We have three rehab clinics waiting for a bed-mounted leg rehabilitation robot, for people who can't move a leg themselves after a stroke or a knee operation. The patient lies back on a low couch, the therapist leads the leg through the movement once, and the machine repeats it and gives way to a spasm. It has to take an average adult's hip from 10 to 80 degrees and the knee from straight to 100, and lift a straight leg to 40, at six full bends a minute all day. A leg weighs up to 15 kg, 6 below the knee and 9 above, and a spasm can press down with another 150 N for a moment. One therapist must be able to change from one leg to the other without tools.

Patients weigh up to 100 kg. Count on 1,000 N on the seat, 550 N on the backrest and 1,000 N under the resting leg. People also lean: 150 N on the screen, 250 N on whatever stops them rolling off, 150 N from the resting leg sideways. The backrest should go from flat to at least 40 degrees. It must roll through a 950 mm doorway, fit a 2.6 m bay, have its lying surface no higher than 600 mm and weigh under 250 kg. Supply is 230 V, 1 kW at most. The touch screen is a 12 inch unit with VESA 100, M4. We'll be tested to IEC 60601-1 and IEC 80601-2-78.

We'll build 50 a year for at most €25,000 each in parts and labour, and the first few must be with the clinics within nine months. The builder is a small machine maker with two fitters. We can't pay for any mould over €5,000.

---

**What has to hold the leg**

A single arm at the heel could steer both joints, but the thigh's 9 kg would then hang from a sore knee. A frame hinged at hip and knee has to be lined up with every patient's joints. I choose two planar arms, one under the calf and one under the thigh, each ending in a cuff on a free pivot. Hip and knee need no lining up, and each limb has its own support.

The arms could hang from a gantry, but that stands where the therapist works. I put them under the deck, in a bay between two side bolsters. The seat then lies 500 mm above the floor.

A pair of arms for each leg would double four servo drives, the dearest things here. The €25,000 decides it: one pair stands on a carriage that slides 200 mm across the couch, from 100 mm on one side of the centre line to 100 on the other. The resting leg's pad is symmetric. It lifts off and latches on the other side.

With a 465 mm thigh, the straight leg at 40 degrees puts the calf's pivot 736 mm from its base. Links of 400 and 455 reach 855. The thigh arm needs about 525 at 80 degrees of hip, and has 320 and 360. The calf's upper link runs on one side of the leg and the thigh's on the other, so they pass.

**Weight all day, spasm for a moment**

I size the rated torque for weight and the peak for the spasm. The worst weight is an arm held straight out. For the calf base, with estimated masses, that is 9.81 × (9 kg of calf and cuff × 0.855 + 3 × 0.63 + 8.5 × 0.30) = 119 N m. A 400 W servo of 1.27 N m through a 160:1 strain-wave unit at 70% gives 142. The spasm adds 150 N × 0.855 m = 128, so 247 N m against the reducer's peak of 370. The thigh arm is shorter but carries more: 9.81 × (12 × 0.68 + 3 × 0.50 + 8.5 × 0.25) = 116 N m, or 218 with the spasm. It gets the same drive, which keeps one set of spares.

The calf elbow carries 9.81 × (9 × 0.455 + 3 × 0.23) = 47 N m. A 200 W servo of 0.64 N m through a 1.5:1 belt and a 160:1 unit gives 107. With the spasm it is 115: over the rating for a moment, and under the peak of 220. Bevel or worm gears would cost less, but their play would be felt whenever the leg's weight changes sides.

A servo bolted to the link's face at the elbow would stand about 50 mm further across the bay than the brake and encoder do. It therefore sits 150 mm from the base, with a 15 mm belt inside the link. The elbow's brake is on the reducer's side of the belt, so a broken belt drops nothing: 1.5 N m × 160 is 240 N m.

The reducers' crossed rollers are the joint bearings. The leg's plane lies about 80 mm from the elbow's rollers, which makes 240 N × 0.08 m = 19 N m of tilt. The upper links are 6061 milled to a channel 50 × 30. In the calf's, 210 N × 0.455 m gives 9 MPa; the offset load also twists it, by an estimated degree at most.

To yield, the machine must feel the leg. A two-axis 500 N load cell sits between each pivot and its cuff, and a ring encoder reads the pivot's angle, so the direction of the force is known. Hardened pins stop each of the arms' joints mechanically.

**A frame that welds crooked and slides straight**

The chassis is steel tube: two bent hoops 30 × 2.5 with top rails 50 high, 700 mm apart. Plate sides would be simpler to square but heavier. The two guide rails lie 485 mm apart, and welding pulls their beds out of line. The beds are solid bar, and their seats and shoulders are milled in one set-up on the finished frame, 2.5 mm deep. Each arm's pedestal stands on the 15 mm aluminium carriage on a round dowel and a diamond pin, so it goes back in place after service.

If all 1,000 N bears on the middle of the seat's front tube, 168 N m on a section of 2,860 mm³ gives 59 MPa. The leg pad's two 20 × 40 tubes span 1,060 mm and see 65 MPa. I estimate 110 MPa at the hoops' head-end welds with seat and backrest loaded, so the hoops are S355 and the rest S235.

The backrest turns on two pins, pushed by a self-locking 4,500 N actuator. Its lever shrinks from 170 mm when flat to 77 at 45 degrees, where 550 N and the backrest's own weight ask about 2.6 kN. Two struts lead the thrust up to the top rails.

**Fifty a year without costly moulds**

Injection tools are out. The bolsters and the backrest's surround are ABS, vacuum formed over raised tools, which asks for draft and round edges. The seat sides, leg guard and screen housing have ribs or bosses, so they are sintered PA12. Panels and covers are cut sheet, folded where needed. Pads are plywood, routed foam and vinyl. Servos, reducers, guides, brakes and switchgear are bought, which also serves the nine months.

**Stopping, and the cables that move**

Mains passes an isolating transformer. The screen's red button, the patient's hand switch and a watchdog each open both channels of a safety relay. That drops two contactors in series, all five drives and the brakes' supply. Switches sense the carriage's side, its lock and the pad, and the arms start only when these agree.

Each servo has one hybrid cable, looping from the electrics tray to the carriage. The sensor lead runs inside the links with a loop at each joint. The screen's cables go down inside its pole.

**Assembly and service**

The frame is welded, milled and coated. Then come panels, wheels, rails and carriage. Each arm is built on the bench, lowered onto its pins and bolted from below. The wired tray follows, then seat, backrest, bolsters, screen, cuffs and leg pad. For service the backrest goes up and the top cover lifts off toward the head.

**Check against the brief**

- Movement: met by geometry. The links and joint ranges allow 8 to 90 degrees at the hip, 110 at the knee and a straight leg at 40. A straight leg at 80 and knee-to-chest are out of reach; that is the price of links short enough to fold under the deck.
- Six bends a minute: met on speed. The calf base turns 94 degrees at most, 3.1 s at 30 deg/s, so a cycle takes about 7 s of the 10 allowed. All-day running isn't shown: the life of reducers, belts and moving cables has to be worked out, then proved by an endurance run.
- 15 kg and 150 N: met on drive torque; the cuffs' clamps and how the machine yields are to be tested.
- Leading the leg once and repeating it: the load cells and encoders serve it, but the control software isn't in the model yet.
- Change of side without tools: met, with plungers and knobs.
- Seat, backrest and leg pad: the tubes' 59 and 65 MPa are far below S235's yield, and 2.6 kN is below the actuator's 4.5. With 550 N spread evenly the back bars see about 40 MPa. The seat sides' tops, 3.5 mm thick in the middle, where a patient first sits, must still be worked out for 1,000 N; the welded frame is to be load tested.
- Someone sitting on the backrest's head end: missed. 1,000 N there asks about 5.9 kN of the actuator when flat, and about 9 at 45 degrees, on the 77 mm lever. That is over its 4.5 kN, and people will sit there all the same. The two 25 × 20 back bars would see about 200 MPa at the drive bar with the load in the middle, which leaves S235 too little for a load off centre, and each hinge pin would take about 4 kN. Before release the actuator, its mounts and the backrest's whole frame and hinge pins must be sized anew to hold 1,000 N there at every angle. Deeper bars also change the actuator's lever and the room above the top cover, so these have to be worked out together. The model has none of this yet.
- Screen, 150 N: the 48 × 5 pole sees 157 N m at its socket, or 24 MPa. Its knobbed foot is to be tested.
- Side guard, 250 N: 20 MPa in its legs and 19 in shear in the plate behind them; its single row of screws is to be tested. Resting leg's guard, 150 N: to be tested.
- Backrest: 0 to 45 degrees for the 40 asked, met.
- Width 834 mm over the guards (limit 950), length about 2.33 m with the backrest flat (2.6), lying surface at 500 mm and 523 on the flat backrest (600): met.
- Mass: 195 kg estimated, to be weighed.
- Supply: 230 V through a 1 kVA transformer; the draw is to be measured.
- VESA 100: met, four M4 screws on a 100 mm square.
- Both IEC standards: to be tested.
- €25,000 and moulds under €5,000: not costed. One pair of arms, shared drives and covers without injection tools serve them.
- Nine months: not yet scheduled; the bought drives and switchgear serve it. Whether two fitters can build 50 a year depends on assembly hours not yet worked out.

One more weak spot: a run into an elbow stop at full speed loads the worst M4 screw of the stop ring to an estimated 660 MPa. Class 8.8 yields at 640, so those screws are class 12.9, which yields at 1,080. The stop still needs a test.

design.py (build123d, millimetres) builds the pieces and their assembly, and ends with product, the parts list, where each made piece names the folder of its shop programs. Its other words: bodies: what moves as one, the first standing still; joins: how the copies of a body hold; joints: a tree, each at 0 in the pose drawn; stops: copies that meet at the end of a range; loops: pins that close a linkage; couples: gears, screws, belts and cables; cables: drawn only; order: each copy with the way it comes from, and how far; show: about six seconds of the product at work; carries: the load of its use; yearly: how many are made in a year; spec: the ratings, loads, sizes and flows of such a product; drives: what moves each axis; tools: tool points with their payload; unit: two parts of one bought reducer or screw. Part 1 of 6:

FILE: design.py
"""Bed-mounted leg exercise robot: a couch with two planar arms, one for the calf and one for the thigh."""

from functools import cache
from math import atan2, cos, degrees, hypot, pi, radians, sin, sqrt, tan
from typing import NamedTuple

from build123d import *


# ---- Chassis: x runs from the foot to the head ----
SIDE_Y = 350  # middle plane of each side frame
HOOP_D, HOOP_WALL, HOOP_BEND = 30, 2.5, 60
HOOP_Z, HOOP_FOOT_X, HOOP_HEAD_X, HOOP_SLANT, HOOP_TOP = 128, 88, 1950, 22, 428
INNER_Y, OUTER_Y = SIDE_Y - HOOP_D / 2, SIDE_Y + HOOP_D / 2
RAIL_BOTTOM, RAIL_TOP, RAIL_END = 385, 435, 1985
RAIL_Z = (RAIL_BOTTOM + RAIL_TOP) / 2
RAIL_TUBE, CROSS_TUBE, ACTUATOR_TUBE = (30, 50, 3), (50, 30, 2), (50, 30, 3)  # wide, high, wall
WIDE_UPRIGHT, NARROW_UPRIGHT = (40, 30, 2), (30, 30, 2)
WIDE_UPRIGHT_X, NARROW_UPRIGHT_X = 480, 876
COPE = 10  # a coped end stops this far short of the round tube's axis
BEAM, BED = (50, 20), (50, 25)  # solid cross bars; the guides' beds are milled down to the others' height after welding
BED_TOP, SHOULDER_TOP, BASE_TOP = (HOOP_Z + size[1] / 2 for size in (BEAM, BED, CROSS_TUBE))
DECK_Z = RAIL_TOP - CROSS_TUBE[1] / 2
SEAT_FRONT_X, SEAT_REAR_X, HEAD_TUBE_X = 1043, 1140, 1960
STRUT_X, STRUT_Y = 1135, 295  # two struts lead the actuator's thrust up to the top rails
TRAY_TUBE_X, TRAY_SCREW_Y = (1345, 1860), 305
CASTOR_X, JACK_X, CASTOR_Y, CASTOR_D, CASTOR_TRAIL = 180, 315, 285, 100, 25
WHEEL_X, WHEEL_D, WHEEL_PLATE, AXLE_D, AXLE_LENGTH = 1880, 140, 10, 16, 50
LUG_T, BRACKET_T = 10, 12  # they bear a push of 150 N on the screen
LUG_Y = INNER_Y - LUG_T
FOOT_TUBE_AT, TIE_TUBE_AT, TIE_TUBE_D = (-28, DECK_Z), (-30, 378), 16  # both tubes leave the calf arm's elbow over 25 of finger room
POLE_KNOBS = ((-58, 375), (-25, 280))
SOCKET_X, SOCKET_D, SOCKET_Z = 1030, 22, (294, 428)  # its mouth lies under the seat side, which comes off for an accessory
HAND_SOCKET_X, HAND_CLIP_X = 1660, (1575, 1455)
EYE_HEIGHT, EYE_R, EYE_FOOT, EYE_T, PIN_D = 30, 13, 44, 6, 10
EYE_HOLE, TUBE_WALL = PIN_D + 0.2, 2
RIVET_HOLE, CLINCH_HOLE = {4: 6, 6: 9}, {3: 4.2, 4: 5.4, 5: 6.4}  # for nuts in thin walls, by thread

# ---- Panels and covers ----
PANEL_T, PANEL_LAP, PANEL_BOTTOM, PANEL_TOP, PANEL_SCREW_Z = 1.5, 7, 140, 401, 395
PANEL_TOP_SCREWS = {"foot": (70, 400), "middle": (560, 800), "head": (970, 1270, 1580, 1890)}
PANEL_EDGE_Z, PANEL_EDGE_IN = 175, 6.5
COVER_HOLE = 5  # for M4, wide enough for the welded frame
BREAKER_AT, BREAKER_HOLE, PANEL_CLIPS = (1820, 262), (26, 66), ((1920, 200), (1920, 320))
SHEET_T = 2
TOP_COVER_X, TOP_COVER_SCREW_X = 1324, (1360, 1630, 1900)
ROD_SLOT, ROD_SLOT_END, WELL_SPOUT, WELL_SLOPE = 56, 1515, (1316, 266), 35  # the actuator's well, which drains out of the electrics bay
BAY_Y = 262  # half the opening between the bolsters
LEDGE_X, LEDGE_DROP, BOLSTER_BOLT_X, LEDGE_HOLES = (25, 985), 100, (80, 365, 645, 930), ((88, 415), (88, 385))
TRAY_FRONT, TRAY_HALF, TRAY_WALL_TOP, TRAY_WALL_SCREW_Y = 1326, 326, 431, 200
TRAY_REAR, TRAY_Z = HEAD_TUBE_X - CROSS_TUBE[0] / 2, BASE_TOP + SHEET_T
AIR_SLOT_X, AIR_SLOT, AIR_SLOT_Y = 1520, (44, 5), range(-270, 271, 15)  # too narrow for a finger

# ---- Deck ----
PAD_TOP, PAD_EDGE, VINYL, SHELL_T, DRAFT = 500, 20, 1, 3, 3
BOLSTER_X, BOLSTER_Y, BOLSTER_Z, BOLSTER_EDGE, BOARD_T = (-45, 985), 378, RAIL_TOP + SHEET_T, 25, 12
SEAM_Z, SEAM_HIGH, SEAM_SLOPE = 463, 4, 25  # a step runs round each bolster
SEAT_X, SEAT_Y, SEAT_SCREW_Y = (1052, 1168), 259, 180
SEAT_SIDE_X, SEAT_SIDE_Y, SEAT_SIDE_Z, SEAT_SIDE_SCREWS = (990, 1168), 394, (372, 482), ((1113, 397), (1113, 423))
SEAT_RIB, SEAT_RIB_WIDE, SEAT_WINDOWS = 8, 20, ((397, 8), (436, 14))  # ribs frame a seat side's outer face; (z, diameter) of its holes at the socket
# The leg pad is symmetric about its own axis, so that it serves either side; its x runs along that axis from the foot pin.
LEG_PAD_Y, LEG_PAD_HALF, LEG_PAD_SKEW, LEG_PAD_X, LEG_PIN_SPAN = 202, 57, 2, (-22, 1077), 1060
PAD_TUBE, PAD_BRACKET_T, PAD_BRACKET, PAD_PIN_IN, PAD_TAB, PAD_TAB_X = (20, 40, 2), 5, 40, 23, 26, (240, 880)  # its steel frame
PAD_AXIS_Z, LEG_PIN_HOLE, PIN_SOCKETS, LATCH_HOLE, LATCH_NOSE, PAD_SWITCH_Y = DECK_Z - RAIL_TOP, 10.1, (10.6, 12), 7, 6, 210
GUARD_T, GUARD_X, GUARD_KNOB_X, ANKLE_STRAP_X, KNEE_STRAP_X = 22, (115, 477), 200, 355, 858  # along the pad's edge
STRAP_PLATE_T, SPACER, STRAP_SCREW_Z, STRAP_PLATE_TOP = 6, 17, 412, 472
STRAP_PLATE_Y, SPACER_D, SPACER_HOLE = OUTER_Y + SPACER, 16, 19
LONG_STRAP_PLATE, SHORT_STRAP_PLATE, STRAP_LEG = (260, 505), (762, 902), 22
WEBBING_T, WEBBING, CUFF_WEBBING = 2, 50, 38
BUCKLE_BAR, BUCKLE_BAR_Y, BUCKLE_SEAM, TAIL_X = 4, 26, 11, (304, 806)  # a side-release buckle: the bars lie that far from its middle

# ---- Backrest: s runs along it from the hinge, n square to it ----
BACK_HINGE, BACK_ANGLE, BACK_RANGE = Vector(1250, 0, 475), 18, (0, 45)  # laid flat, its frame stays over 25 above the top cover
BACK_BAR, BACK_BAR_S, BACK_TUBE = (25, 20), (-12, 770), (30, 20, 2)
BACK_TUBE_S, DRIVE_BAR_S, BACK_BOLT_Y, HINGE_LUG_T = (45, 750), 230, 180, 8
BACK_S, BACK_Y, BACK_N, BACK_CORNER, BACK_EDGE = (-25, 895), 390, (-72, 44), 150, 35
FLAP_S, FLAP_T, WELL_EDGE = (-60, -10), 2, 20  # the hard surround stops 33 short of the seat sides, and soft flaps bridge the gap
SEAM_S, SEAM_STRIP = (158, 432), (6, 1)  # strips mark the seams at each end of a guard
WELL_Y, WELL_END, WELL_CORNER, WELL_DRAFT = 250, 808, 110, 20
BACK_FLOOR = BACK_BAR[1] / 2 + SHELL_T
CUSHION_S, CUSHION_Y, CUSHION_TOP = (-45, 794), 236, 48
HOOP_GUARD_D, HOOP_GUARD_BEND, HOOP_GUARD_S, HOOP_GUARD_N = 20, 40, (175, 415), (-58, 98)
GUARD_BAR_D, GUARD_BAR_N, GUARD_PLATE_T, GUARD_SCREW_S = 16, 24, 5, (235, 295, 355)
GUARD_PLATE_Y = SIDE_Y + BACK_BAR[0] + SPACER
HOOP_GUARD_Y = GUARD_PLATE_Y + GUARD_PLATE_T + HOOP_GUARD_D / 2
BELT_S, BELT_WIDE, BELT_T, BELT_TOP, BELT_BEND, BELT_LAP, TAPE_T = 75, 110, 3, 175, 135, 200, 1.5
ACTUATOR_FOOT = Vector(1130, 0, BASE_TOP + EYE_HEIGHT)
EYE_GAP = 22  # between the lugs of a clevis

# ---- Pole and screen ----
POLE_D, POLE_WALL, POLE_BEND, POLE_SLANT = 48, 5, 100, 32
SLEEVE_D, SLEEVE_WALL, SLEEVE_Z, SLEEVE_SCREW_Z = 54, 2.5, (1085, 1315), (1115, 1180)
POLE_KNEE, POLE_TOP, POLE_FOOT = Vector(-78, LUG_Y - BRACKET_T - SLEEVE_D / 2, 300), 1215, 150
POLE_SOCKET, POLE_SCREWS = (45, 155), (85, 130)  # along the slanted foot, from the knee
SCREEN_YAW, SCREEN_TILT, SCREEN_REACH, ARM_Z, ARM_D = 35, 10, 190, 1275, 40
SCREEN, SCREEN_CORNER, SCREEN_SPLIT, SCREEN_DEEP = (375, 335), 30, 35, 85
WINDOW, WINDOW_UP, PANEL_PC = (246, 190), 2, (280, 218, 46)
VESA, VESA_PLATE, VESA_T = 100, 124, 4  # VESA 100, M4
CABLE_HOLE = 24
SCREEN_BOSSES = [(x, y) for x in (-162, 162) for y in (-135, 135)]
SCREEN_BUTTONS, STOP_BUTTON_X = ((85, -132, 16), (130, -132, 22)), -50

# ---- Arms: each is a stack along its joint axes, z = 0 on the upper link's inner face ----
LEG_Y, AXIS_Z, SIDE_TRAVEL = 100, 258, 200
UPPER_T, UPPER_WIDE, UPPER_EDGE, TIP_R, ELBOW_R = 30, 50, 5, 42, 64
LOWER_T, LOWER_WIDE, HUB_R, LOWER_Z = 44, 84, 56, 36
RECESS, PEDESTAL_T, PEDESTAL_R, PEDESTAL_DROP = 2, 24, 94, 75
PEDESTAL_BOLTS, PEDESTAL_DOWELS = (-80, -44, 44, 80), (-26, 26)  # a round dowel locates each pedestal and a diamond pin clocks it
DOWEL_D, DOWEL_LENGTH, DOWEL_DEEP = 6, 20, 12
DIAMOND_SEAT, DIAMOND_PRESS = 5, 0.02  # p6 in H7; the head's shoulder seats on the carriage, and the pedestal's blind hole keeps the pin in
DIAMOND_D, DIAMOND_LAND, DIAMOND_WAIST = 5.96, 1, 4  # its head takes up 0.1 each way in the distance between the two holes
DOG_R, DOG_DEEP, SWITCH_PAST, POST_PAST = 82, 13, 7, 17  # 2 degrees beyond the range the dog's edge trips a switch, and at 6 its bumper meets a post
RING_BORE, RING_DOG_R, RING_SCREW_R, RING_NOTCH, RING_SCREWS = 108, 57, 59, 89, (50, 115, 180, 245, 310)
STOP_PIN_D, STOP_PIN_DEEP, STOP_PIN_PAST = 8, 15, 11  # degrees from a pin at the end of the range to the end of the notch
MOTOR_X, MOTOR_PLATE, MOTOR_PLATE_SCREWS = 150, (96, 88, 8), (36, 36.5)
BELT_ROOM, BELT_FLOOR, BELT_COVER_X, PULLEY_Z, PULLEY_WIDE = 31, 20, 202, 21, 19
BELT_PITCH, BELT_WIDTH, MOTOR_TEETH, INPUT_TEETH, RATIO = 5, 15, 20, 30, 160  # HTD 5M
SERVO, SERVO_PILOT, SERVO_CIRCLE, SERVO_SHAFT, SERVO_REACH = 60, 50, 70, 14, 30  # 60 mm servo flange
BRAKE_LENGTH, ENCODER_LENGTH, BIG_STATOR, SMALL_STATOR = 34, 22, 70, 54
BASE_SEAL_D, DOG_D, LOWER_BORE, LOWER_FLOOR, LEAD_HOLE = 52, 12, 26, 6, 13
INPUT_SEAT, INPUT_BORE, PIVOT_SEAT, PIVOT_BORE = 24, 21, 32, 27  # bearings 6802 and 6002
BONDED_SEAT = INPUT_SEAT + 0.02  # the top of H7, for retaining compound
INPUT_D, INPUT_RING, INPUT_RINGS_Z, INPUT_SEAL_Z = 15, 5, (13, 42), (3.5, 8)  # a bearing on each side of the pulley
BEARING_CAP_D, BEARING_CAP_T, SPIGOT_D, SPIGOT, BEARING_CAP_CIRCLE = 104, 10, 76, 3, 90
BEARING_END_ROOM = 0.5  # behind the outer ring in the cap: the ring finds its place before its bond sets, and the cap's screws load no balls
INPUT_BRAKE_D, INPUT_BRAKE_T, INPUT_ENCODER_T, INPUT_BRAKE_CIRCLE, MAGNET_T = 70, 18, 14, 58, 6
DOG_HOLE, STOP_PIN_HOLE, POST_DEEP = DOG_D + 0.1, STOP_PIN_D + 0.1, 20  # the stop pins are bonded in with retaining compound
LEAD_CHANNEL, SWING_SLOT, END_THREAD, CELL_SINK = (28, 22), (STOP_PIN_D + 0.6, 6), 11, 11.2
POST_SOCKET, POST_THREAD, POST_FLAT_END = 12.1, 16, 10
CAP_D, CAP_HIGH, CAP_SCREW_R, CAP_SCREWS = 74, 12, 31.5, 6
CELL_D, CELL_T, CELL_Z, CELL_SCREW_R, CELL_PILOT, SWING_PIN_R = 50, 30, 14, 18, 20, 28
FLANGE_D, FLANGE_Z, FRICTION_T, PRESSURE_T, READER_R, READER_T, READER_SCREWS = 69, 6, 2, 2, (38.5, 58), 12, (50, 11)
BLOCK_T, POST_X, POST_Z, POST_D, POST_FLAT = 22, 58, 90, 20, 8
CARRIAGE_T, GUIDE_HIGH, GUIDE_Y, GUIDE_LENGTH, GUIDE_HOLES = 15, 30, (-65, 225), 78, (32, 36)  # size 20 guide
TRACK_Y = (GUIDE_Y[0] - SIDE_TRAVEL - GUIDE_LENGTH / 2, GUIDE_Y[1] + GUIDE_LENGTH / 2)
TRACK_SCREW_Y = [TRACK_Y[0] + 14 + 60 * k for k in range(10)]
BUFFER_D, PLUNGER_AT, INDEX_HOLE, JUNCTION_AT = 16, (17.5, -10), 6.5, (700, -85)
SIDE_SWITCH_AT, SIDE_HOLE, SWITCH_GAP = (-17.5, 10), 11, 1.2  # the switch finds a hole in the bed on one side, and steel on the other
BUFFER_Y = (TRACK_Y[0] - BUFFER_D / 2, TRACK_Y[1] + BUFFER_D / 2)
TRACK, TRACK_SEAT, BED_CUTTER, BED_MITRE = (20, 17.5), 9, 20, 20
CARRIAGE_Z = BED_TOP + GUIDE_HIGH


class Reducer(NamedTuple):
    """A strain-wave unit with its crossed roller bearing; z = 0 on the output flange."""
    flange: float
    flange_t: float
    body: float
    length: float
    pilot: float
    circle: float
    screw: float
    screws: int
    output: float
    output_circle: float
    output_screw: float
    seal: float
    hub: float


SIZE_25 = Reducer(107, 10, 86, 38, 67, 96, 5, 10, 63, 42, 8, 72, 3)
SIZE_32 = Reducer(138, 12, 113, 47, 90, 125, 6, 12, 84, 55, 10, 98, 12)
OUTPUT_SCREWS = 8
BASE_Z = LOWER_Z + LOWER_T - RECESS
PEDESTAL_Z = BASE_Z + SIZE_32.length


class Arm(NamedTuple):
    """Angles run from +x toward +z; side is the way along y in which the stack grows."""
    name: str
    side: int
    base_x: float
    lower: float
    lower_angle: float
    lower_range: tuple
    upper: float
    upper_angle: float
    elbow_range: tuple
    knee: tuple  # the upper link's curve: along, across, radius
    cuff_angle: float
    swing: tuple
    rail_n: float
    post: float


CALF = Arm("calf", 1, 455, 400, 137, (60, 185), 455, 37, (-50, 90), (215, 150, 330), 2, (-75, 85), 30, 102)
THIGH = Arm("thigh", -1, 940, 320, 170, (100, 201), 360, 50, (-40, 85), (170, 56, 150), -41, (-70, 50), 75, 92)
ARMS = (CALF, THIGH)

# ---- Cuffs: s runs along the limb from the pivot, n toward the limb ----
CUFF_RAIL, CALF_RAIL_S, THIGH_RAIL_S = (30, 10), (-80, 120), (-68, 125)
CALF_SCREW_S, THIGH_SCREW_S, CUFF_T = (-25, 50, 110), (-55, 15, 100), 3
CALF_N, THIGH_N = CALF.rail_n + CUFF_RAIL[1], THIGH.rail_n + CUFF_RAIL[1]
CALF_WIDE, CALF_WALL_TOP, CALF_END, ANKLE, FOOT_LEAN, FOOT_SOLE, FOOT_BEND = 148, 95, 246, (-110, 71), 9, 108, 16
ANKLE_INDEX, ANKLE_STEP = 45, 12  # a screw at this radius sets the foot plate, in steps of so many degrees
FOOT_WIDE, FOOT_PITCH, FOOT_NUTS, ANKLE_SPACER = 108, ANKLE_INDEX / 2, range(-2, 3), 17  # a row of nuts gives three leg lengths
CRADLE_S, CRADLE_TOP, LINER_T = (20, 190), 140, 6
THIGH_WIDE, THIGH_S, THIGH_WALL_TOP, THIGH_TOP = 200, (-85, 125), 245, 312
SIDE_PLATE_S, SIDE_PLATE_N, SIDE_PLATE_SCREWS = (-60, 115), (148, 204), ((-40, 163), (95, 163))

# ---- Electrics on the tray ----
AMPLIFIER_X, AMPLIFIER_Y, AMPLIFIER_FEET = 1640, (90, 145, 200, 255), 160
DC_LINK_X, DC_LINK_Z, DC_LINK_LOOP = AMPLIFIER_X + 70, (235, 250), 30  # each amplifier's DC link terminals, in and out
TRANSFORMER_AT, RESISTOR_AT, RESISTOR_FEET = (1790, -190), (1830, 130), 150
DIN_X, DIN_LENGTH, DIN_SCREW_Y = 1440, 560, (-268, 0, 268)  # top-hat rail, 35 x 7.5
BOARD_AT, BOARD, BOARD_HOLES, STANDOFF, STANDOFF_HOLE = (1610, -90), (120, 80, 2), (110, 70), 10, 4.2
BRAKE_TERMINALS, BOARD_SUPPLY, BOARD_SIGNALS, BOARD_STOP = [(-36 + 24 * k, 33) for k in range(4)], (-53, 16), (-53, -14), (53, -4)
HYBRID_D, LEAD_D, LOOM_D, CLIP_WALL, CLIP_WIDE, CLIP_FOOT = 9, 4, 13, 1.5, 12, 2
SADDLE_CLIP_Y, LOOM_Y, PEDESTAL_CLIP_R, RING_CLIP_ANGLE = (252, 276), 318, 50, 75
BULKHEAD_X, BULKHEAD_Y, BULKHEAD_T, BULKHEAD_GLANDS = 1024, (-120, -25), 3, ((-46, AXIS_Z), (-90, 302), (-90, 214))  # where the carriage grips its cables
SERVO_GLANDS, TRUNK_GLAND, ACTUATOR_GLAND, SCREEN_GLAND = ((-166, 345), (-215, 358), (160, 345), (120, 358)), (-212, 298), (-135, 185), (280, 312)  # (y, z)
STOP_GLAND, PAD_GLANDS = (280, 275), ((-245, 392), (245, 392))
GLANDS, GLAND_D, CHASSIS_EARTH = (*SERVO_GLANDS, TRUNK_GLAND, ACTUATOR_GLAND, SCREEN_GLAND, STOP_GLAND, *PAD_GLANDS), 16, (1850, 420)
PANEL_EARTH, COVER_EARTH, STUD_D = (1875, 200), (1800, -290), 4  # clinch studs that earth the covers of the bay
FAN_AT, FAN_HOLES, INLET_AT, INLET_HOLES, EARTH_AT = (100, 290), 82.5, (-250, 290), 40, (1895, -265)

UP, DOWN, AHEAD, BACK, FAR, NEAR = Vector(0, 0, 1), Vector(0, 0, -1), Vector(1, 0, 0), Vector(-1, 0, 0), Vector(0, 1, 0), Vector(0, -1, 0)
SIDES = (-1, 1)  # near, far
ON_END = (Align.CENTER, Align.CENTER, Align.MIN)
PITCH = {3: 0.5, 4: 0.7, 5: 0.8, 6: 1, 8: 1.25, 10: 1.5, 12: 1.75}
CLEAR = {3: 3.4, 4: 4.5, 5: 5.5, 6: 6.6, 8: 9, 10: 11}
HEAD_ROOM = {4: 7.5, 5: 9.5, 6: 11, 8: 14, 10: 17.5}
LEAD_IN = 0.5
EDGE_BREAK = 0.3  # brushed onto the cut edges of sheets that are not tumbled


# ---- Helpers ----
def way(angle):
    """The direction in the couch's long section at an angle from +x toward +z."""
    return Vector(cos(radians(angle)), 0, sin(radians(angle)))


def frame(origin, z, x=None):
    return Plane(origin=origin, x_dir=x, z_dir=z).location


def polar(radius, angle, z=0):
    return (radius * cos(radians(angle)), radius * sin(radians(angle)), z)


def circle_of(diameter, count, z=0, first=0, x=0):
    return [Vector(polar(diameter / 2, first + 360 * k / count, z)) + Vector(x, 0, 0) for k in range(count)]


def corners(dx, dy, z=0, x=0, y=0):
    return [(x + i * dx / 2, y + j * dy / 2, z) for i in SIDES for j in SIDES]


def side_view(y):
    """The plane at y in which points are (x, z); it looks toward -y."""
    return Plane.XZ.offset(-y)


def outline(points, plane=Plane.XY):
    """A polygon; a third number on a corner is its radius."""
    flat = [tuple(p[:2]) for p in points]
    if sum(a[0] * b[1] - b[0] * a[1] for a, b in zip(flat, flat[1:] + flat[:1])) < 0:
        flat.reverse()
    with BuildSketch() as sketch:
        Polygon(*flat, align=None)
        for x, y, radius in (p for p in points if len(p) == 3):
            fillet(sketch.vertices().sort_by_distance((x, y, 0))[0], radius)
    return plane * sketch.sketch


def oblong(x0, x1, y0, y1, radius=0, plane=Plane.XY):
    return outline([(x, y, radius) if radius else (x, y) for x, y in ((x0, y0), (x1, y0), (x1, y1), (x0, y1))], plane)


def slot(x0, x1, y, wide, plane=Plane.XY):
    with BuildSketch() as sketch:
        with Locations(((x0 + x1) / 2, y)):
            SlotOverall(x1 - x0, wide)
    return plane * sketch.sketch


def inset(sketch, amount):
    with BuildSketch() as smaller:
        add(sketch)
        offset(amount=-amount)
    return smaller.sketch


def block(x0, x1, y0, y1, z0, z1, mode=Mode.ADD):
    with Locations((x0, y0, z0)):
        Box(x1 - x0, y1 - y0, z1 - z0, align=Align.MIN, mode=mode)


def boss(points, along, d, length, mode=Mode.ADD):
    with Locations(*[frame(p, along) for p in points]):
        Cylinder(d / 2, length, align=ON_END, mode=mode)


def disc(d, z0, z1, mode=Mode.ADD):
    boss([(0, 0, z0)], UP, d, z1 - z0, mode)


def drill(points, along, d, depth):
    boss(points, along, d, depth, Mode.SUBTRACT)


def tap(points, along, size, depth):
    """A blind thread, with its core drilled three pitches further."""
    drill(points, along, size, depth)
    drill(points, along, round(size - PITCH[size], 1), depth + 3 * PITCH[size])


def sink(points, along, d, deep):
    """A 90 degree countersink or lead-in at the mouth of a hole."""
    with Locations(*[frame(p, along) for p in points]):
        Cone(d / 2, d / 2 - deep, deep, align=ON_END, mode=Mode.SUBTRACT)


def seat(points, along, d, depth):
    """A bore that fits, H7, with its lead-in."""
    drill(points, along, d, depth)
    sink(points, along, d + 2 * LEAD_IN, LEAD_IN)


def break_edges(part, t, size):
    """Chamfers the cut edges of a sheet t thick, on both faces; size 0 leaves them as they come off the laser."""
    if size:
        normals = {}
        for face in part.faces():
            for edge in face.edges():
                normals.setdefault(edge, []).append(face.normal_at(edge @ 0.5))
        chamfer([edge for edge, (a, b) in normals.items() if abs(a.dot(b)) < 0.01 and abs(edge.length - t) > 0.01], size)


def turned(profile):
    """Revolves (radius, z) points about z."""
    revolve(outline(profile, Plane.XZ), Axis.Z)


def box_tube(size, plane):
    wide, high, wall = size
    with BuildSketch() as section:
        RectangleRounded(wide, high, wall + 2)
        RectangleRounded(wide - 2 * wall, high - 2 * wall, 2, mode=Mode.SUBTRACT)
    return plane * section.sketch


def round_tube(d, wall, plane=Plane.XY):
    with BuildSketch() as section:
        Circle(d / 2)
        Circle(d / 2 - wall, mode=Mode.SUBTRACT)
    return plane * section.sketch


def cope(point, along, d):
    """The saddle in which a round tube lies."""
    drill([Vector(point) - along * 2 * d], along, d, 4 * d)


def bent_tube(points, d, wall, radius):
    with BuildLine() as path:
        FilletPolyline(*points, radius=radius)
    start = Plane(origin=points[0], z_dir=Vector(points[1]) - Vector(points[0]))
    sweep(round_tube(d, wall, start), path=path.wire())


def mound(plan, z0, z1, edge, draft=0):
    """A pad on a plan, with its upper edge rounded."""
    with BuildPart() as pad:
        extrude(Pos(0, 0, z0) * plan, z1 - z0, taper=draft)
        fillet(pad.faces().sort_by(Axis.Z)[-1].edges(), edge)
    return pad.part


class Fold(NamedTuple):
    """The section of a folded sheet, in (y, z): legs are lengths and (angle, inner radius); the sheet lies to the left."""
    start: tuple
    heading: float
    legs: tuple
    t: float

    def walk(self):
        """Each leg with its start and end on the sheet's underside, and the headings there."""
        at, heading = Vector(self.start), self.heading
        for leg in self.legs:
            if isinstance(leg, tuple):
                angle, radius = leg
                reach = radius + self.t if angle > 0 else -radius
                end, turn = at + Vector(polar(reach, heading + 90)) - Vector(polar(reach, heading + angle + 90)), heading + angle
            else:
                end, turn = at + Vector(polar(leg, heading)), heading
            yield leg, at, heading, end, turn
            at, heading = end, turn


def channel(wide, bottom, top, radius, t):
    """A U, by its outside."""
    leg = top - bottom - radius - t
    return Fold((-wide / 2, top), -90, (leg, (90, radius), wide - 2 * (radius + t), (90, radius), leg), t)


def arch(wide, bottom, top, radius, t):
    """An upturned U, by its inside."""
    leg = top - bottom - radius
    return Fold((-wide / 2, bottom), 90, (leg, (-90, radius), wide - 2 * radius, (-90, radius), leg), t)


def folded(fold, x0, x1):
    """Extrudes the section along x."""
    steps = list(fold.walk())
    with BuildSketch() as section:
        with BuildLine():
            for lift in (0, fold.t):
                for leg, a, heading, b, turn in steps:
                    ends = a + Vector(polar(lift, heading + 90)), b + Vector(polar(lift, turn + 90))
                    TangentArc(*ends, tangent=polar(1, heading)) if isinstance(leg, tuple) else Line(*ends)
            for at, heading in (steps[0][1:3], steps[-1][3:5]):
                Line(at, at + Vector(polar(fold.t, heading + 90)))
        make_face()
    extrude(Plane.YZ.offset(x0) * section.sketch, x1 - x0, dir=AHEAD)


def hoop_x(z):
    """Where the slanted foot end of a side hoop crosses the height z."""
    return HOOP_FOOT_X - (z - HOOP_Z) * tan(radians(HOOP_SLANT))


# ---- Chassis ----
HOOP_PATH = [(hoop_x(HOOP_TOP), 0, HOOP_TOP), (HOOP_FOOT_X, 0, HOOP_Z), (HOOP_HEAD_X, 0, HOOP_Z), (HOOP_HEAD_X, 0, RAIL_BOTTOM)]
RAIL_START = hoop_x(RAIL_Z) + COPE / cos(radians(HOOP_SLANT))
STRAP_SCREW_X = [x for a, b in (LONG_STRAP_PLATE, SHORT_STRAP_PLATE) for x in (a + STRAP_LEG / 2, b - STRAP_LEG / 2)]
OUTER_SCREWS = [*((x, STRAP_SCREW_Z) for x in STRAP_SCREW_X), *SEAT_SIDE_SCREWS]
BEAM_HALF = SIDE_Y - 12


def clip_reach(d):
    """From a P-clip's screw to its cable, sideways and up."""
    return d / 2 + CLIP_WALL + 5, d / 2 + CLIP_WALL


def pad_axis_y(x):
    """How far the leg pad's axis lies from the middle of the couch."""
    return LEG_PAD_Y - (x - FOOT_TUBE_AT[0]) * tan(radians(LEG_PAD_SKEW))


LOOM_SCREW_Y, HAND_CLIP_Z = LOOM_Y - clip_reach(LOOM_D)[0], RAIL_Z + clip_reach(LEAD_D)[0]


@cache
def make_side_hoop():
    with BuildPart() as part:
        bent_tube(HOOP_PATH, HOOP_D, HOOP_WALL, HOOP_BEND)
    return part.part


def top_rail(side):
    wide, high, wall = RAIL_TUBE
    out, slant = FAR * side, way(90 + HOOP_SLANT)
    with BuildPart() as part:
        extrude(box_tube(RAIL_TUBE, Plane.YZ.offset(RAIL_END)), RAIL_END + high, dir=BACK)
        split(bisect_by=Plane(origin=(RAIL_START, 0, 0), z_dir=way(HOOP_SLANT)))
        cope((hoop_x(RAIL_Z), 0, 0), slant, HOOP_D)
        drill([(x, 0, -high / 2) for x in BOLSTER_BOLT_X], UP, HEAD_ROOM[6], wall)
        drill([(x, 0, high / 2) for x in BOLSTER_BOLT_X], DOWN, CLEAR[6], wall)
        drill([(x, 0, high / 2) for x in TOP_COVER_SCREW_X], DOWN, RIVET_HOLE[4], wall)
        drill([(x, -side * wide / 2, PANEL_SCREW_Z - RAIL_Z) for row in PANEL_TOP_SCREWS.values() for x in row], out, RIVET_HOLE[4], wall)
        drill([(x, side * wide / 2, z - RAIL_Z) for x, z in OUTER_SCREWS], -out, RIVET_HOLE[6], wall)
        if side < 0:
            drill([(HAND_SOCKET_X, -wide / 2, 0)], FAR, 12, wide)
            drill([(x, -wide / 2, HAND_CLIP_Z - RAIL_Z) for x in HAND_CLIP_X], FAR, RIVET_HOLE[4], wall)
            drill([(CHASSIS_EARTH[0], wide / 2, CHASSIS_EARTH[1] - RAIL_Z)], out, RIVET_HOLE[4], wall)
    return part.part


@cache
def make_near_top_rail():
    return top_rail(-1)


@cache
def make_far_top_rail():
    return top_rail(1)


def upright(size):
    """Its origin is on the hoop's axis; the panels lie against its +y face."""
    with BuildPart() as part:
        extrude(box_tube(size, Plane.XY.offset(COPE)), RAIL_BOTTOM - HOOP_Z - COPE)
        cope((0, 0, 0), AHEAD, HOOP_D)
        drill([(s * PANEL_EDGE_IN, size[1] / 2, PANEL_EDGE_Z - HOOP_Z) for s in SIDES], NEAR, RIVET_HOLE[4], size[2])
    return part.part


@cache
def make_wide_upright():
    return upright(WIDE_UPRIGHT)


@cache
def make_narrow_upright():
    return upright(NARROW_UPRIGHT)


def beam(size, holes, mitre=0):
    """A solid bar between the hoops; holes are (x, y, diameter)."""
    wide, high = size
    with BuildPart() as part:
        Box(wide, 2 * SIDE_Y, high)
        for side in SIDES:
            split(bisect_by=Plane(origin=(0, side * BEAM_HALF, 0), z_dir=(0, -side, -tan(radians(mitre)))))
            cope((0, side * SIDE_Y, 0), AHEAD, HOOP_D)
        for x, y, d in holes:
            drill([(x, y, high / 2)], DOWN, d, high)
    return part.part


@cache
def make_foot_beam():
    return beam(BEAM, [*((0, side * CASTOR_Y, 12) for side in SIDES), (0, LOOM_SCREW_Y, 4)])


def track_seat():
    """Its -x edge is the rail's datum shoulder."""
    return oblong(-TRACK[0] / 2, BED[0] / 2 + 3, BUFFER_Y[0] - BED_CUTTER / 2, BUFFER_Y[1] + BED_CUTTER / 2, BED_CUTTER / 2, Plane.XY.offset(BED[1] / 2))


@cache
def make_rail_bed():
    """Its mitred ends pass under the wide uprights. Both seats are milled in one set-up on the welded frame."""
    index = [(PLUNGER_AT[0], PLUNGER_AT[1] - shift, INDEX_HOLE) for shift in (0, SIDE_TRAVEL)]
    with BuildPart() as part:
        add(beam(BED, [*((0, y, 5) for y in (*TRACK_SCREW_Y, *BUFFER_Y)), *index, (*SIDE_SWITCH_AT, SIDE_HOLE), (0, LOOM_SCREW_Y, 4)], BED_MITRE))
        extrude(track_seat(), BED_TOP - SHOULDER_TOP, mode=Mode.SUBTRACT)
    return part.part


def floor_tube(size):
    with BuildPart() as part:
        extrude(box_tube(size, Plane.XZ), SIDE_Y - COPE, both=True)
        for side in SIDES:
            cope((0, side * SIDE_Y, 0), AHEAD, HOOP_D)
    return part.part


@cache
def make_base_tube():
    with BuildPart() as part:
        add(floor_tube(CROSS_TUBE))
        drill([(0, side * TRAY_SCREW_Y, CROSS_TUBE[1] / 2) for side in SIDES], DOWN, RIVET_HOLE[4], CROSS_TUBE[2])
    return part.part


@cache
def make_actuator_tube():
    """Takes the actuator's thrust, 2,600 N with the backrest right up"""
    return floor_tube(ACTUATOR_TUBE)


@cache
def make_seat_strut():
    with BuildPart() as part:
        extrude(box_tube(NARROW_UPRIGHT, Plane.XY), RAIL_TOP - CROSS_TUBE[1] - BASE_TOP)
    return part.part


def deck_tube(points, along, d, depth):
    with BuildPart() as part:
        extrude(box_tube(CROSS_TUBE, Plane.XZ), INNER_Y, both=True)
        drill(points, along, d, depth)
    return part.part


@cache
def make_seat_front_tube():
    """On each side it has the leg pad's socket, the hole for its latch and the switch that senses it."""
    wide, high, wall = CROSS_TUBE
    x = FOOT_TUBE_AT[0] + LEG_PIN_SPAN * cos(radians(LEG_PAD_SKEW))
    with BuildPart() as part:
        add(deck_tube([(x - SEAT_FRONT_X, side * pad_axis_y(x), high / 2) for side in SIDES], DOWN, PIN_SOCKETS[1], wall))
        drill([(-wide / 2, side * pad_axis_y(SEAT_FRONT_X - wide / 2 + wall), 0) for side in SIDES], AHEAD, LATCH_HOLE, wall)
        drill([(-wide / 2, side * PAD_SWITCH_Y, 0) for side in SIDES], AHEAD, 8, wide)
    return part.part


@cache
def make_seat_rear_tube():
    """The seat's bolts go in through its lower wall and bear on the upper one."""
    with BuildPart() as part:
        add(deck_tube([(0, side * SEAT_SCREW_Y, CROSS_TUBE[1] / 2) for side in SIDES], DOWN, CLEAR[6], CROSS_TUBE[2]))
        drill([(0, side * SEAT_SCREW_Y, -CROSS_TUBE[1] / 2) for side in SIDES], UP, HEAD_ROOM[6], CROSS_TUBE[2])
    return part.part


@cache
def make_head_tube():
    return deck_tube([(-CROSS_TUBE[0] / 2, side * TRAY_WALL_SCREW_Y, 0) for side in SIDES], AHEAD, RIVET_HOLE[4], CROSS_TUBE[2])


@cache
def make_foot_tube():
    with BuildPart() as part:
        extrude(round_tube(HOOP_D, HOOP_WALL, Plane.XZ), LUG_Y, both=True)
        drill([(0, side * LEG_PAD_Y, HOOP_D / 2) for side in SIDES], DOWN, PIN_SOCKETS[0], HOOP_D / 2)
        drill([(HOOP_D / 2, side * pad_axis_y(FOOT_TUBE_AT[0] + HOOP_D / 2 - HOOP_WALL), 0) for side in SIDES], BACK, LATCH_HOLE, HOOP_D / 2)
    return part.part


@cache
def make_tie_tube():
    with BuildPart() as part:
        extrude(round_tube(TIE_TUBE_D, TUBE_WALL, Plane.XZ), LUG_Y, both=True)
    return part.part


@cache
def make_accessory_socket():
    with BuildPart() as part:
        extrude(round_tube(SOCKET_D, TUBE_WALL), SOCKET_Z[1] - SOCKET_Z[0])
    return part.part


def plate(points, t, holes=()):
    """A flat piece on an outline; holes are (x, y, diameter)."""
    with BuildPart() as part:
        extrude(outline(points), t)
        for x, y, d in holes:
            drill([(x, y, 0)], UP, d, t)
    return part.part


@cache
def make_pole_lug():
    """The pole's station; each side has one."""
    edge = lambda z, shift: (hoop_x(z) + shift, z)
    (x1, z1), (x2, z2), r = *POLE_KNOBS, 16
    shape = [(-50, RAIL_TOP + 1, 5), (20, RAIL_TOP + 1, 3), (20, 404, 3), (*edge(404, 5), 3), (*edge(z2 - r, 5), 3), (x2 - r, z2 - r, 15), (x2 - r, z2 + r, 15),
             (*edge(z2 + r, -20), 5), (*edge(z1 - r, -26), 5), (x1 - r, z1 - r, 15), (x1 - r, z1 + r, 15), (-50, z1 + r, 5)]
    return plate(shape, LUG_T, [(x, z, CLEAR[8]) for x, z in POLE_KNOBS])


@cache
def make_wheel_bracket():
    """Its origin is on the axle."""
    top = HOOP_Z - HOOP_D / 2 - WHEEL_D / 2
    return plate([(-115, top), (10, top), (22, 20, 10), (22, -22, 15), (-20, -22, 15), (-45, 8, 20), (-100, 8, 20)], WHEEL_PLATE, [(0, 0, 12)])


def eye(height, t):
    """A lug that stands on y = 0, with a pin hole at that height."""
    return plate([(-EYE_FOOT / 2, 0), (EYE_FOOT / 2, 0), (EYE_R, height + EYE_R, 11), (-EYE_R, height + EYE_R, 11)], t, [(0, height, EYE_HOLE)])


@cache
def make_actuator_lug():
    return eye(EYE_HEIGHT, EYE_T)


@cache
def make_hinge_lug():
    return eye(BACK_HINGE.Z - RAIL_TOP, HINGE_LUG_T)


PIN_GRIP = EYE_GAP + 2 * EYE_T
PIN_GROOVE = (8, -PIN_GRIP - 0.8, 1.05)  # DIN 6799 size 8: diameter, start, width; the play allows for the welded lugs
CLEVIS_PIN = [(0, -38.5), (4.2, -38.5), (4.98, -37.7), (4.98, 0), (7.5, 0), (7.5, 2.5), (7, 3), (0, 3)]


@cache
def make_clevis_pin():
    d, start, wide = PIN_GROOVE
    with BuildPart() as part:
        turned(CLEVIS_PIN)
        extrude(round_tube(d + 4, 2, Plane.XY.offset(start)), -wide, mode=Mode.SUBTRACT)
    return part.part


def bush(outside, bore, length):
    """The profile of a plain sleeve."""
    return [(bore / 2, 0), (outside / 2, 0), (outside / 2, length), (bore / 2, length)]


def revolved(profile):
    with BuildPart() as part:
        turned(profile)
    return part.part


STAND_OFF = bush(SPACER_D, CLEAR[6], SPACER)


@cache
def make_plate_spacer():
    return revolved(STAND_OFF)


# ---- Panels and covers ----
PANEL_SCREWS = {name: [(x, PANEL_SCREW_Z) for x in row] for name, row in PANEL_TOP_SCREWS.items()}
PANEL_SCREWS["foot"] += [(WIDE_UPRIGHT_X - PANEL_EDGE_IN, PANEL_EDGE_Z)]
PANEL_SCREWS["middle"] += [(WIDE_UPRIGHT_X + PANEL_EDGE_IN, PANEL_EDGE_Z), (NARROW_UPRIGHT_X - PANEL_EDGE_IN, PANEL_EDGE_Z)]
PANEL_SCREWS["head"] += [(NARROW_UPRIGHT_X + PANEL_EDGE_IN, PANEL_EDGE_Z)]
BASE_TUBE_X = (ACTUATOR_FOOT.X, *TRAY_TUBE_X)


def panel(name, shape, edge, breaker=False):
    """A side panel in (x, z), notched over the cross members."""
    with BuildPart() as part:
        extrude(outline(shape), PANEL_T)
        for members, top in (((CALF.base_x, THIGH.base_x), SHOULDER_TOP), (BASE_TUBE_X, BASE_TOP)):
            for x in members:
                block(x - 28, x + 28, HOOP_Z, top + 0.5, 0, PANEL_T, Mode.SUBTRACT)
        break_edges(part, PANEL_T, edge)
        drill([(x, z, 0) for x, z in PANEL_SCREWS[name]], UP, COVER_HOLE, PANEL_T)
        if name == "head":
            drill([(*PANEL_EARTH, 0)], UP, STUD_D, PANEL_T)
        if breaker:
            drill([(x, z, 0) for x, z in PANEL_CLIPS], UP, CLEAR[4], PANEL_T)
            with Locations(BREAKER_AT):
                Box(*BREAKER_HOLE, PANEL_T, align=ON_END, mode=Mode.SUBTRACT)
    return part.part


@cache
def make_foot_panel(edge=EDGE_BREAK):
    end = WIDE_UPRIGHT_X - 0.5
    return panel("foot", [(hoop_x(PANEL_TOP) + PANEL_LAP, PANEL_TOP, 2), (hoop_x(PANEL_BOTTOM) + PANEL_LAP, PANEL_BOTTOM, 50), (end, PANEL_BOTTOM), (end, PANEL_TOP)], edge)


@cache
def make_middle_panel(edge=EDGE_BREAK):
    start, end = WIDE_UPRIGHT_X + 0.5, NARROW_UPRIGHT_X - 0.5
    return panel("middle", [(start, PANEL_TOP), (start, PANEL_BOTTOM), (end, PANEL_BOTTOM), (end, PANEL_TOP)], edge)


HEAD_PANEL = [(NARROW_UPRIGHT_X + 0.5, PANEL_TOP), (NARROW_UPRIGHT_X + 0.5, PANEL_BOTTOM), (HOOP_HEAD_X - PANEL_LAP, PANEL_BOTTOM, 50), (HOOP_HEAD_X - PANEL_LAP, PANEL_TOP, 10)]


@cache
def make_head_panel(edge=EDGE_BREAK):
    return panel("head", HEAD_PANEL, edge)


@cache
def make_breaker_panel(edge=EDGE_BREAK):
    return panel("head", HEAD_PANEL, edge, breaker=True)


@cache
def make_top_cover(edge=EDGE_BREAK):
    """With the backrest up it lifts off toward the head."""
    half, rim = ROD_SLOT / 2, OUTER_Y - 2
    shape = [(TOP_COVER_X, -rim, 5), (RAIL_END, -rim, 5), (RAIL_END, rim, 5), (TOP_COVER_X, rim, 5),
             (TOP_COVER_X, half, 5), (ROD_SLOT_END, half, 10), (ROD_SLOT_END, -half, 10), (TOP_COVER_X, -half, 5)]
    with BuildPart() as part:
        extrude(outline(shape), SHEET_T)
        break_edges(part, SHEET_T, edge)
        drill([(x, side * SIDE_Y, 0) for x in TOP_COVER_SCREW_X for side in SIDES], UP, COVER_HOLE, SHEET_T)
        drill([(*COVER_EARTH, 0)], UP, STUD_D, SHEET_T)
    return part.part


WELL_RUN = (ROD_SLOT_END - WELL_SPOUT[0] - SHEET_T + 2 * SHEET_T * sin(radians(WELL_SLOPE))) / cos(radians(WELL_SLOPE))
WELL_KNEE_Z = WELL_SPOUT[1] + WELL_RUN * sin(radians(WELL_SLOPE)) + 2 * SHEET_T * cos(radians(WELL_SLOPE))
WELL_FLOOR = Fold(WELL_SPOUT, WELL_SLOPE, (WELL_RUN, (90 - WELL_SLOPE, SHEET_T), RAIL_TOP - WELL_KNEE_Z), SHEET_T)


@cache
def make_well_floor():
    """Its y runs along the couch. With its cheeks it is seam-welded under the top cover's slot."""
    with BuildPart() as part:
        folded(WELL_FLOOR, -ROD_SLOT / 2, ROD_SLOT / 2)
    return part.part


@cache
def make_well_cheek():
    start, end, low = WELL_SPOUT[0] - SHEET_T, ROD_SLOT_END + 2 * SHEET_T, WELL_SPOUT[1] - 2 * SHEET_T
    return plate([(start, low, 2), (end, low + (end - start) * tan(radians(WELL_SLOPE)), 5), (end, RAIL_TOP), (start, RAIL_TOP, 5)], SHEET_T)


LEDGE = Fold((BAY_Y + SHEET_T, SHEET_T - LEDGE_DROP), 90, (LEDGE_DROP - 2 * SHEET_T, (-90, SHEET_T), OUTER_Y - BAY_Y - 2 * SHEET_T), SHEET_T)
LEDGE_MID = sum(LEDGE_X) / 2


@cache
def make_ledge(edge=EDGE_BREAK):
    """Carries a bolster and lines the bay; its origin is at the middle of the couch's width."""
    with BuildPart() as part:
        folded(LEDGE, LEDGE_X[0] - LEDGE_MID, LEDGE_X[1] - LEDGE_MID)
        break_edges(part, SHEET_T, edge)
        drill([(x - LEDGE_MID, SIDE_Y, 0) for x in BOLSTER_BOLT_X], UP, 7, SHEET_T)
        drill([(side * (x - LEDGE_MID), BAY_Y, z - RAIL_TOP) for side in SIDES for x, z in LEDGE_HOLES], FAR, 9, SHEET_T)
    return part.part


TRAY = channel(TRAY_REAR - TRAY_FRONT, BASE_TOP, TRAY_WALL_TOP, SHEET_T, SHEET_T)._replace(start=(TRAY_FRONT, TRAY_WALL_TOP))
TRAY_SCREWS = [(x, side * TRAY_SCREW_Y) for x in TRAY_TUBE_X for side in SIDES]
UNIT_SCREWS = [*((AMPLIFIER_X + s * AMPLIFIER_FEET / 2, y) for y in AMPLIFIER_Y for s in SIDES), *((RESISTOR_AT[0], RESISTOR_AT[1] + s * RESISTOR_FEET / 2) for s in SIDES)]
DIN_SCREWS = [(DIN_X, y) for y in DIN_SCREW_Y]
BOARD_POSTS = [p[:2] for p in corners(*BOARD_HOLES, 0, *BOARD_AT)]
FAN_SCREWS = [p[:2] for p in corners(FAN_HOLES, FAN_HOLES, 0, *FAN_AT)]
INLET_SCREWS = [(INLET_AT[0] + s * INLET_HOLES / 2, INLET_AT[1]) for s in SIDES]


@cache
def make_tray(edge=EDGE_BREAK):
    """Floor and end walls of the electrics bay; its y runs along the couch. Air comes in by the floor"""
    floor = lambda points: [(-y, x, TRAY_Z) for x, y in points]
    wall = lambda points: [(-y, TRAY_REAR, z) for y, z in points]
    rear, well = side_view(TRAY_REAR), ROD_SLOT / 2 + SHEET_T + 0.5
    with BuildPart() as part:
        folded(TRAY, -TRAY_HALF, TRAY_HALF)
        extrude(oblong(-well, well, WELL_SPOUT[1] + 3, RAIL_TOP + 10, 1, side_view(TRAY_FRONT + SHEET_T)), SHEET_T, mode=Mode.SUBTRACT)
        with BuildSketch(Plane.XY.offset(BASE_TOP)):
            with Locations(*[(-y, AIR_SLOT_X) for y in AIR_SLOT_Y]):
                SlotOverall(*AIR_SLOT, rotation=90)
        extrude(amount=SHEET_T, mode=Mode.SUBTRACT)
        for k in range(-4, 5):
            half = sqrt(44**2 - (9 * k) ** 2)
            extrude(slot(-FAN_AT[0] - half, -FAN_AT[0] + half, FAN_AT[1] + 9 * k, 5, rear), SHEET_T, mode=Mode.SUBTRACT)
        break_edges(part, SHEET_T, edge)
        drill([(-y, TRAY_FRONT, z) for y, z in GLANDS], FAR, GLAND_D + 0.3, SHEET_T)
        drill(floor(TRAY_SCREWS), DOWN, COVER_HOLE, SHEET_T)
        drill(floor([*UNIT_SCREWS, *DIN_SCREWS]), DOWN, CLINCH_HOLE[4], SHEET_T)
        drill(floor([EARTH_AT]), DOWN, 4, SHEET_T)
        drill(floor(BOARD_POSTS), DOWN, STANDOFF_HOLE, SHEET_T)
        drill(floor([TRANSFORMER_AT]), DOWN, CLEAR[8], SHEET_T)
        drill(wall([(s * TRAY_WALL_SCREW_Y, DECK_Z) for s in SIDES]), NEAR, COVER_HOLE, SHEET_T)
        drill(wall(FAN_SCREWS), NEAR, CLEAR[4], SHEET_T)
        drill(wall(INLET_SCREWS), NEAR, CLINCH_HOLE[3], SHEET_T)
        extrude(oblong(-INLET_AT[0] - 14, -INLET_AT[0] + 14, INLET_AT[1] - 16, INLET_AT[1] + 16, 2, rear), SHEET_T, mode=Mode.SUBTRACT)
    return part.part


# ---- Deck ----
def bolster_plan(side):
    (x0, x1), inner, outer = BOLSTER_X, side * BAY_Y, side * BOLSTER_Y
    return outline([(x0, inner, 32), (x1, inner, 32), (x1, outer, 32), (x0, outer, 75)])


def bolster_form(side, skin=SHELL_T, z0=BOLSTER_Z):
    """A bolster less a skin."""
    step = SEAM_Z - skin * tan(radians((SEAM_SLOPE + DRAFT) / 2))
    shrink = skin - (BOLSTER_Z - z0) * tan(radians(DRAFT))
    with BuildPart() as form:
        for low, high, slope in ((z0, step, DRAFT), (step, step + SEAM_HIGH, SEAM_SLOPE)):
            extrude(Pos(0, 0, low) * (inset(bolster_plan(side), shrink) if shrink else bolster_plan(side)), high - low, taper=slope)
            shrink += (high - low) * tan(radians(slope))
        add(mound(inset(bolster_plan(side), shrink), step + SEAM_HIGH, PAD_TOP - skin, BOLSTER_EDGE - skin, DRAFT))
    return form.part


def bolster(side):
    with BuildPart() as part:
        add(bolster_form(side, 0))
        add(bolster_form(side), mode=Mode.SUBTRACT)
        split(bisect_by=Plane.XY.offset(BOLSTER_Z + 1))
    return part.part


@cache
def make_near_bolster():
    return bolster(-1)


@cache
def make_far_bolster():
    return bolster(1)


T_NUT_HOLE = 7.5


def board(plan, t, holes, d):
    with BuildPart() as part:
        extrude(plan, t)
        drill([(x, y, 0) for x, y in holes], UP, d, t)
    return part.part


@cache
def make_bolster_board():
    return board(inset(bolster_plan(1), SHELL_T + BOARD_T * tan(radians(DRAFT))), BOARD_T, [(x, SIDE_Y) for x in BOLSTER_BOLT_X], T_NUT_HOLE)

class Cushion(NamedTuple):
    """Plywood, foam and a vinyl cover drawn down over the board's edge; z = 0 under the board."""
    corners: list
    board_t: float
    high: float
    hem: float = 1

    def plan(self):
        return inset(outline(self.corners), VINYL)

    def form(self, z0):
        return mound(self.plan(), z0, self.high - VINYL, PAD_EDGE - VINYL)

    def cover(self):
        with BuildPart() as part:
            add(mound(outline(self.corners), self.hem, self.high, PAD_EDGE))
            add(self.form(0), mode=Mode.SUBTRACT)
        return part.part


def pad_half(x):
    return LEG_PAD_HALF + x * tan(radians(LEG_PAD_SKEW))


SEAT = Cushion([(SEAT_X[0], -SEAT_Y, 25), (SEAT_X[1], -SEAT_Y, 25), (SEAT_X[1], SEAT_Y, 25), (SEAT_X[0], SEAT_Y, 25)], BOARD_T, PAD_TOP - RAIL_TOP)
LEG_PAD = Cushion([(LEG_PAD_X[k], side * pad_half(LEG_PAD_X[k]), 25) for k, side in ((0, -1), (1, -1), (1, 1), (0, 1))], BOARD_T, PAD_TOP - RAIL_TOP - PAD_BRACKET_T)
BACK_PAD = Cushion([(CUSHION_S[0], -CUSHION_Y, 25), (CUSHION_S[1], -CUSHION_Y, 100), (CUSHION_S[1], CUSHION_Y, 100), (CUSHION_S[0], CUSHION_Y, 25)], BOARD_T, CUSHION_TOP - BACK_FLOOR, BELT_T + 1)
SEAT_BOLTS = [(SEAT_REAR_X, side * SEAT_SCREW_Y) for side in SIDES]
BACK_BOLTS = [(s, side * BACK_BOLT_Y) for s in BACK_TUBE_S for side in SIDES]
PAD_EDGES = {side: Pos(0, side * LEG_PAD_HALF, 0) * Rot(0, 0, side * LEG_PAD_SKEW) * Rot(90 - 90 * side, 0, 0) for side in SIDES}  # x along the edge, y outward
LEG_BOLTS = [tuple((PAD_EDGES[side] * Pos(x, -PAD_TUBE[0] - PAD_TAB / 2, 0)).position)[:2] for side in SIDES for x in PAD_TAB_X]
PAD_KNOB_X = (GUARD_KNOB_X, ANKLE_STRAP_X, KNEE_STRAP_X)


@cache
def make_seat_board():
    return board(SEAT.plan(), SEAT.board_t, SEAT_BOLTS, T_NUT_HOLE)


@cache
def make_seat_foam():
    return SEAT.form(SEAT.board_t)


@cache
def make_seat_cover():
    return SEAT.cover()


@cache
def make_pad_tube():
    """As it lies along an edge of the pad; its ends are square to the pad's axis."""
    wide, _, wall = PAD_TUBE
    axis = Vector(polar(1, -LEG_PAD_SKEW))
    with BuildPart() as part:
        extrude(Pos(0, -wide / 2, 0) * box_tube(PAD_TUBE, Plane.YZ), LEG_PIN_SPAN)
        split(bisect_by=Plane(origin=axis * PAD_PIN_IN, z_dir=axis))
        split(bisect_by=Plane(origin=axis * (LEG_PIN_SPAN - PAD_PIN_IN), z_dir=-axis))
        drill([(x, 0, 0) for x in PAD_KNOB_X], NEAR, RIVET_HOLE[6], wall)
    return part.part


PAD_END = Fold((-PAD_BRACKET, 0), 0, (PAD_BRACKET - 2 * PAD_BRACKET_T, (-90, PAD_BRACKET_T), PAD_BRACKET - 2 * PAD_BRACKET_T), PAD_BRACKET_T)


def pad_bracket(half):
    """Lies on a cross tube of the chassis and carries a pin and a latch; the pad's tubes butt on y = 0."""
    with BuildPart() as part:
        folded(PAD_END, -half, half)
        extrude(outline([(-half, -PAD_BRACKET, 22), (half, -PAD_BRACKET, 22), (half, 0), (-half, 0)]), PAD_BRACKET, both=True, mode=Mode.INTERSECT)
        drill([(0, -PAD_PIN_IN, 0)], UP, LEG_PIN_HOLE, PAD_BRACKET_T)
        drill([(0, 0, PAD_AXIS_Z)], NEAR, 12, PAD_BRACKET_T)
    return part.part


@cache
def make_pad_foot_bracket():
    return pad_bracket(round(pad_half(PAD_PIN_IN)))


@cache
def make_pad_head_bracket():
    return pad_bracket(round(pad_half(LEG_PIN_SPAN - PAD_PIN_IN)))


@cache
def make_pad_tab():
    half = PAD_TAB / 2
    return plate([(-half, half), (-half, -half, 6), (half, -half, 6), (half, half)], PAD_BRACKET_T, [(0, 0, CLEAR[6])])


@cache
def make_leg_board():
    return board(LEG_PAD.plan(), LEG_PAD.board_t, LEG_BOLTS, T_NUT_HOLE)


@cache
def make_leg_foam():
    return LEG_PAD.form(LEG_PAD.board_t)


@cache
def make_leg_cover():
    return LEG_PAD.cover()
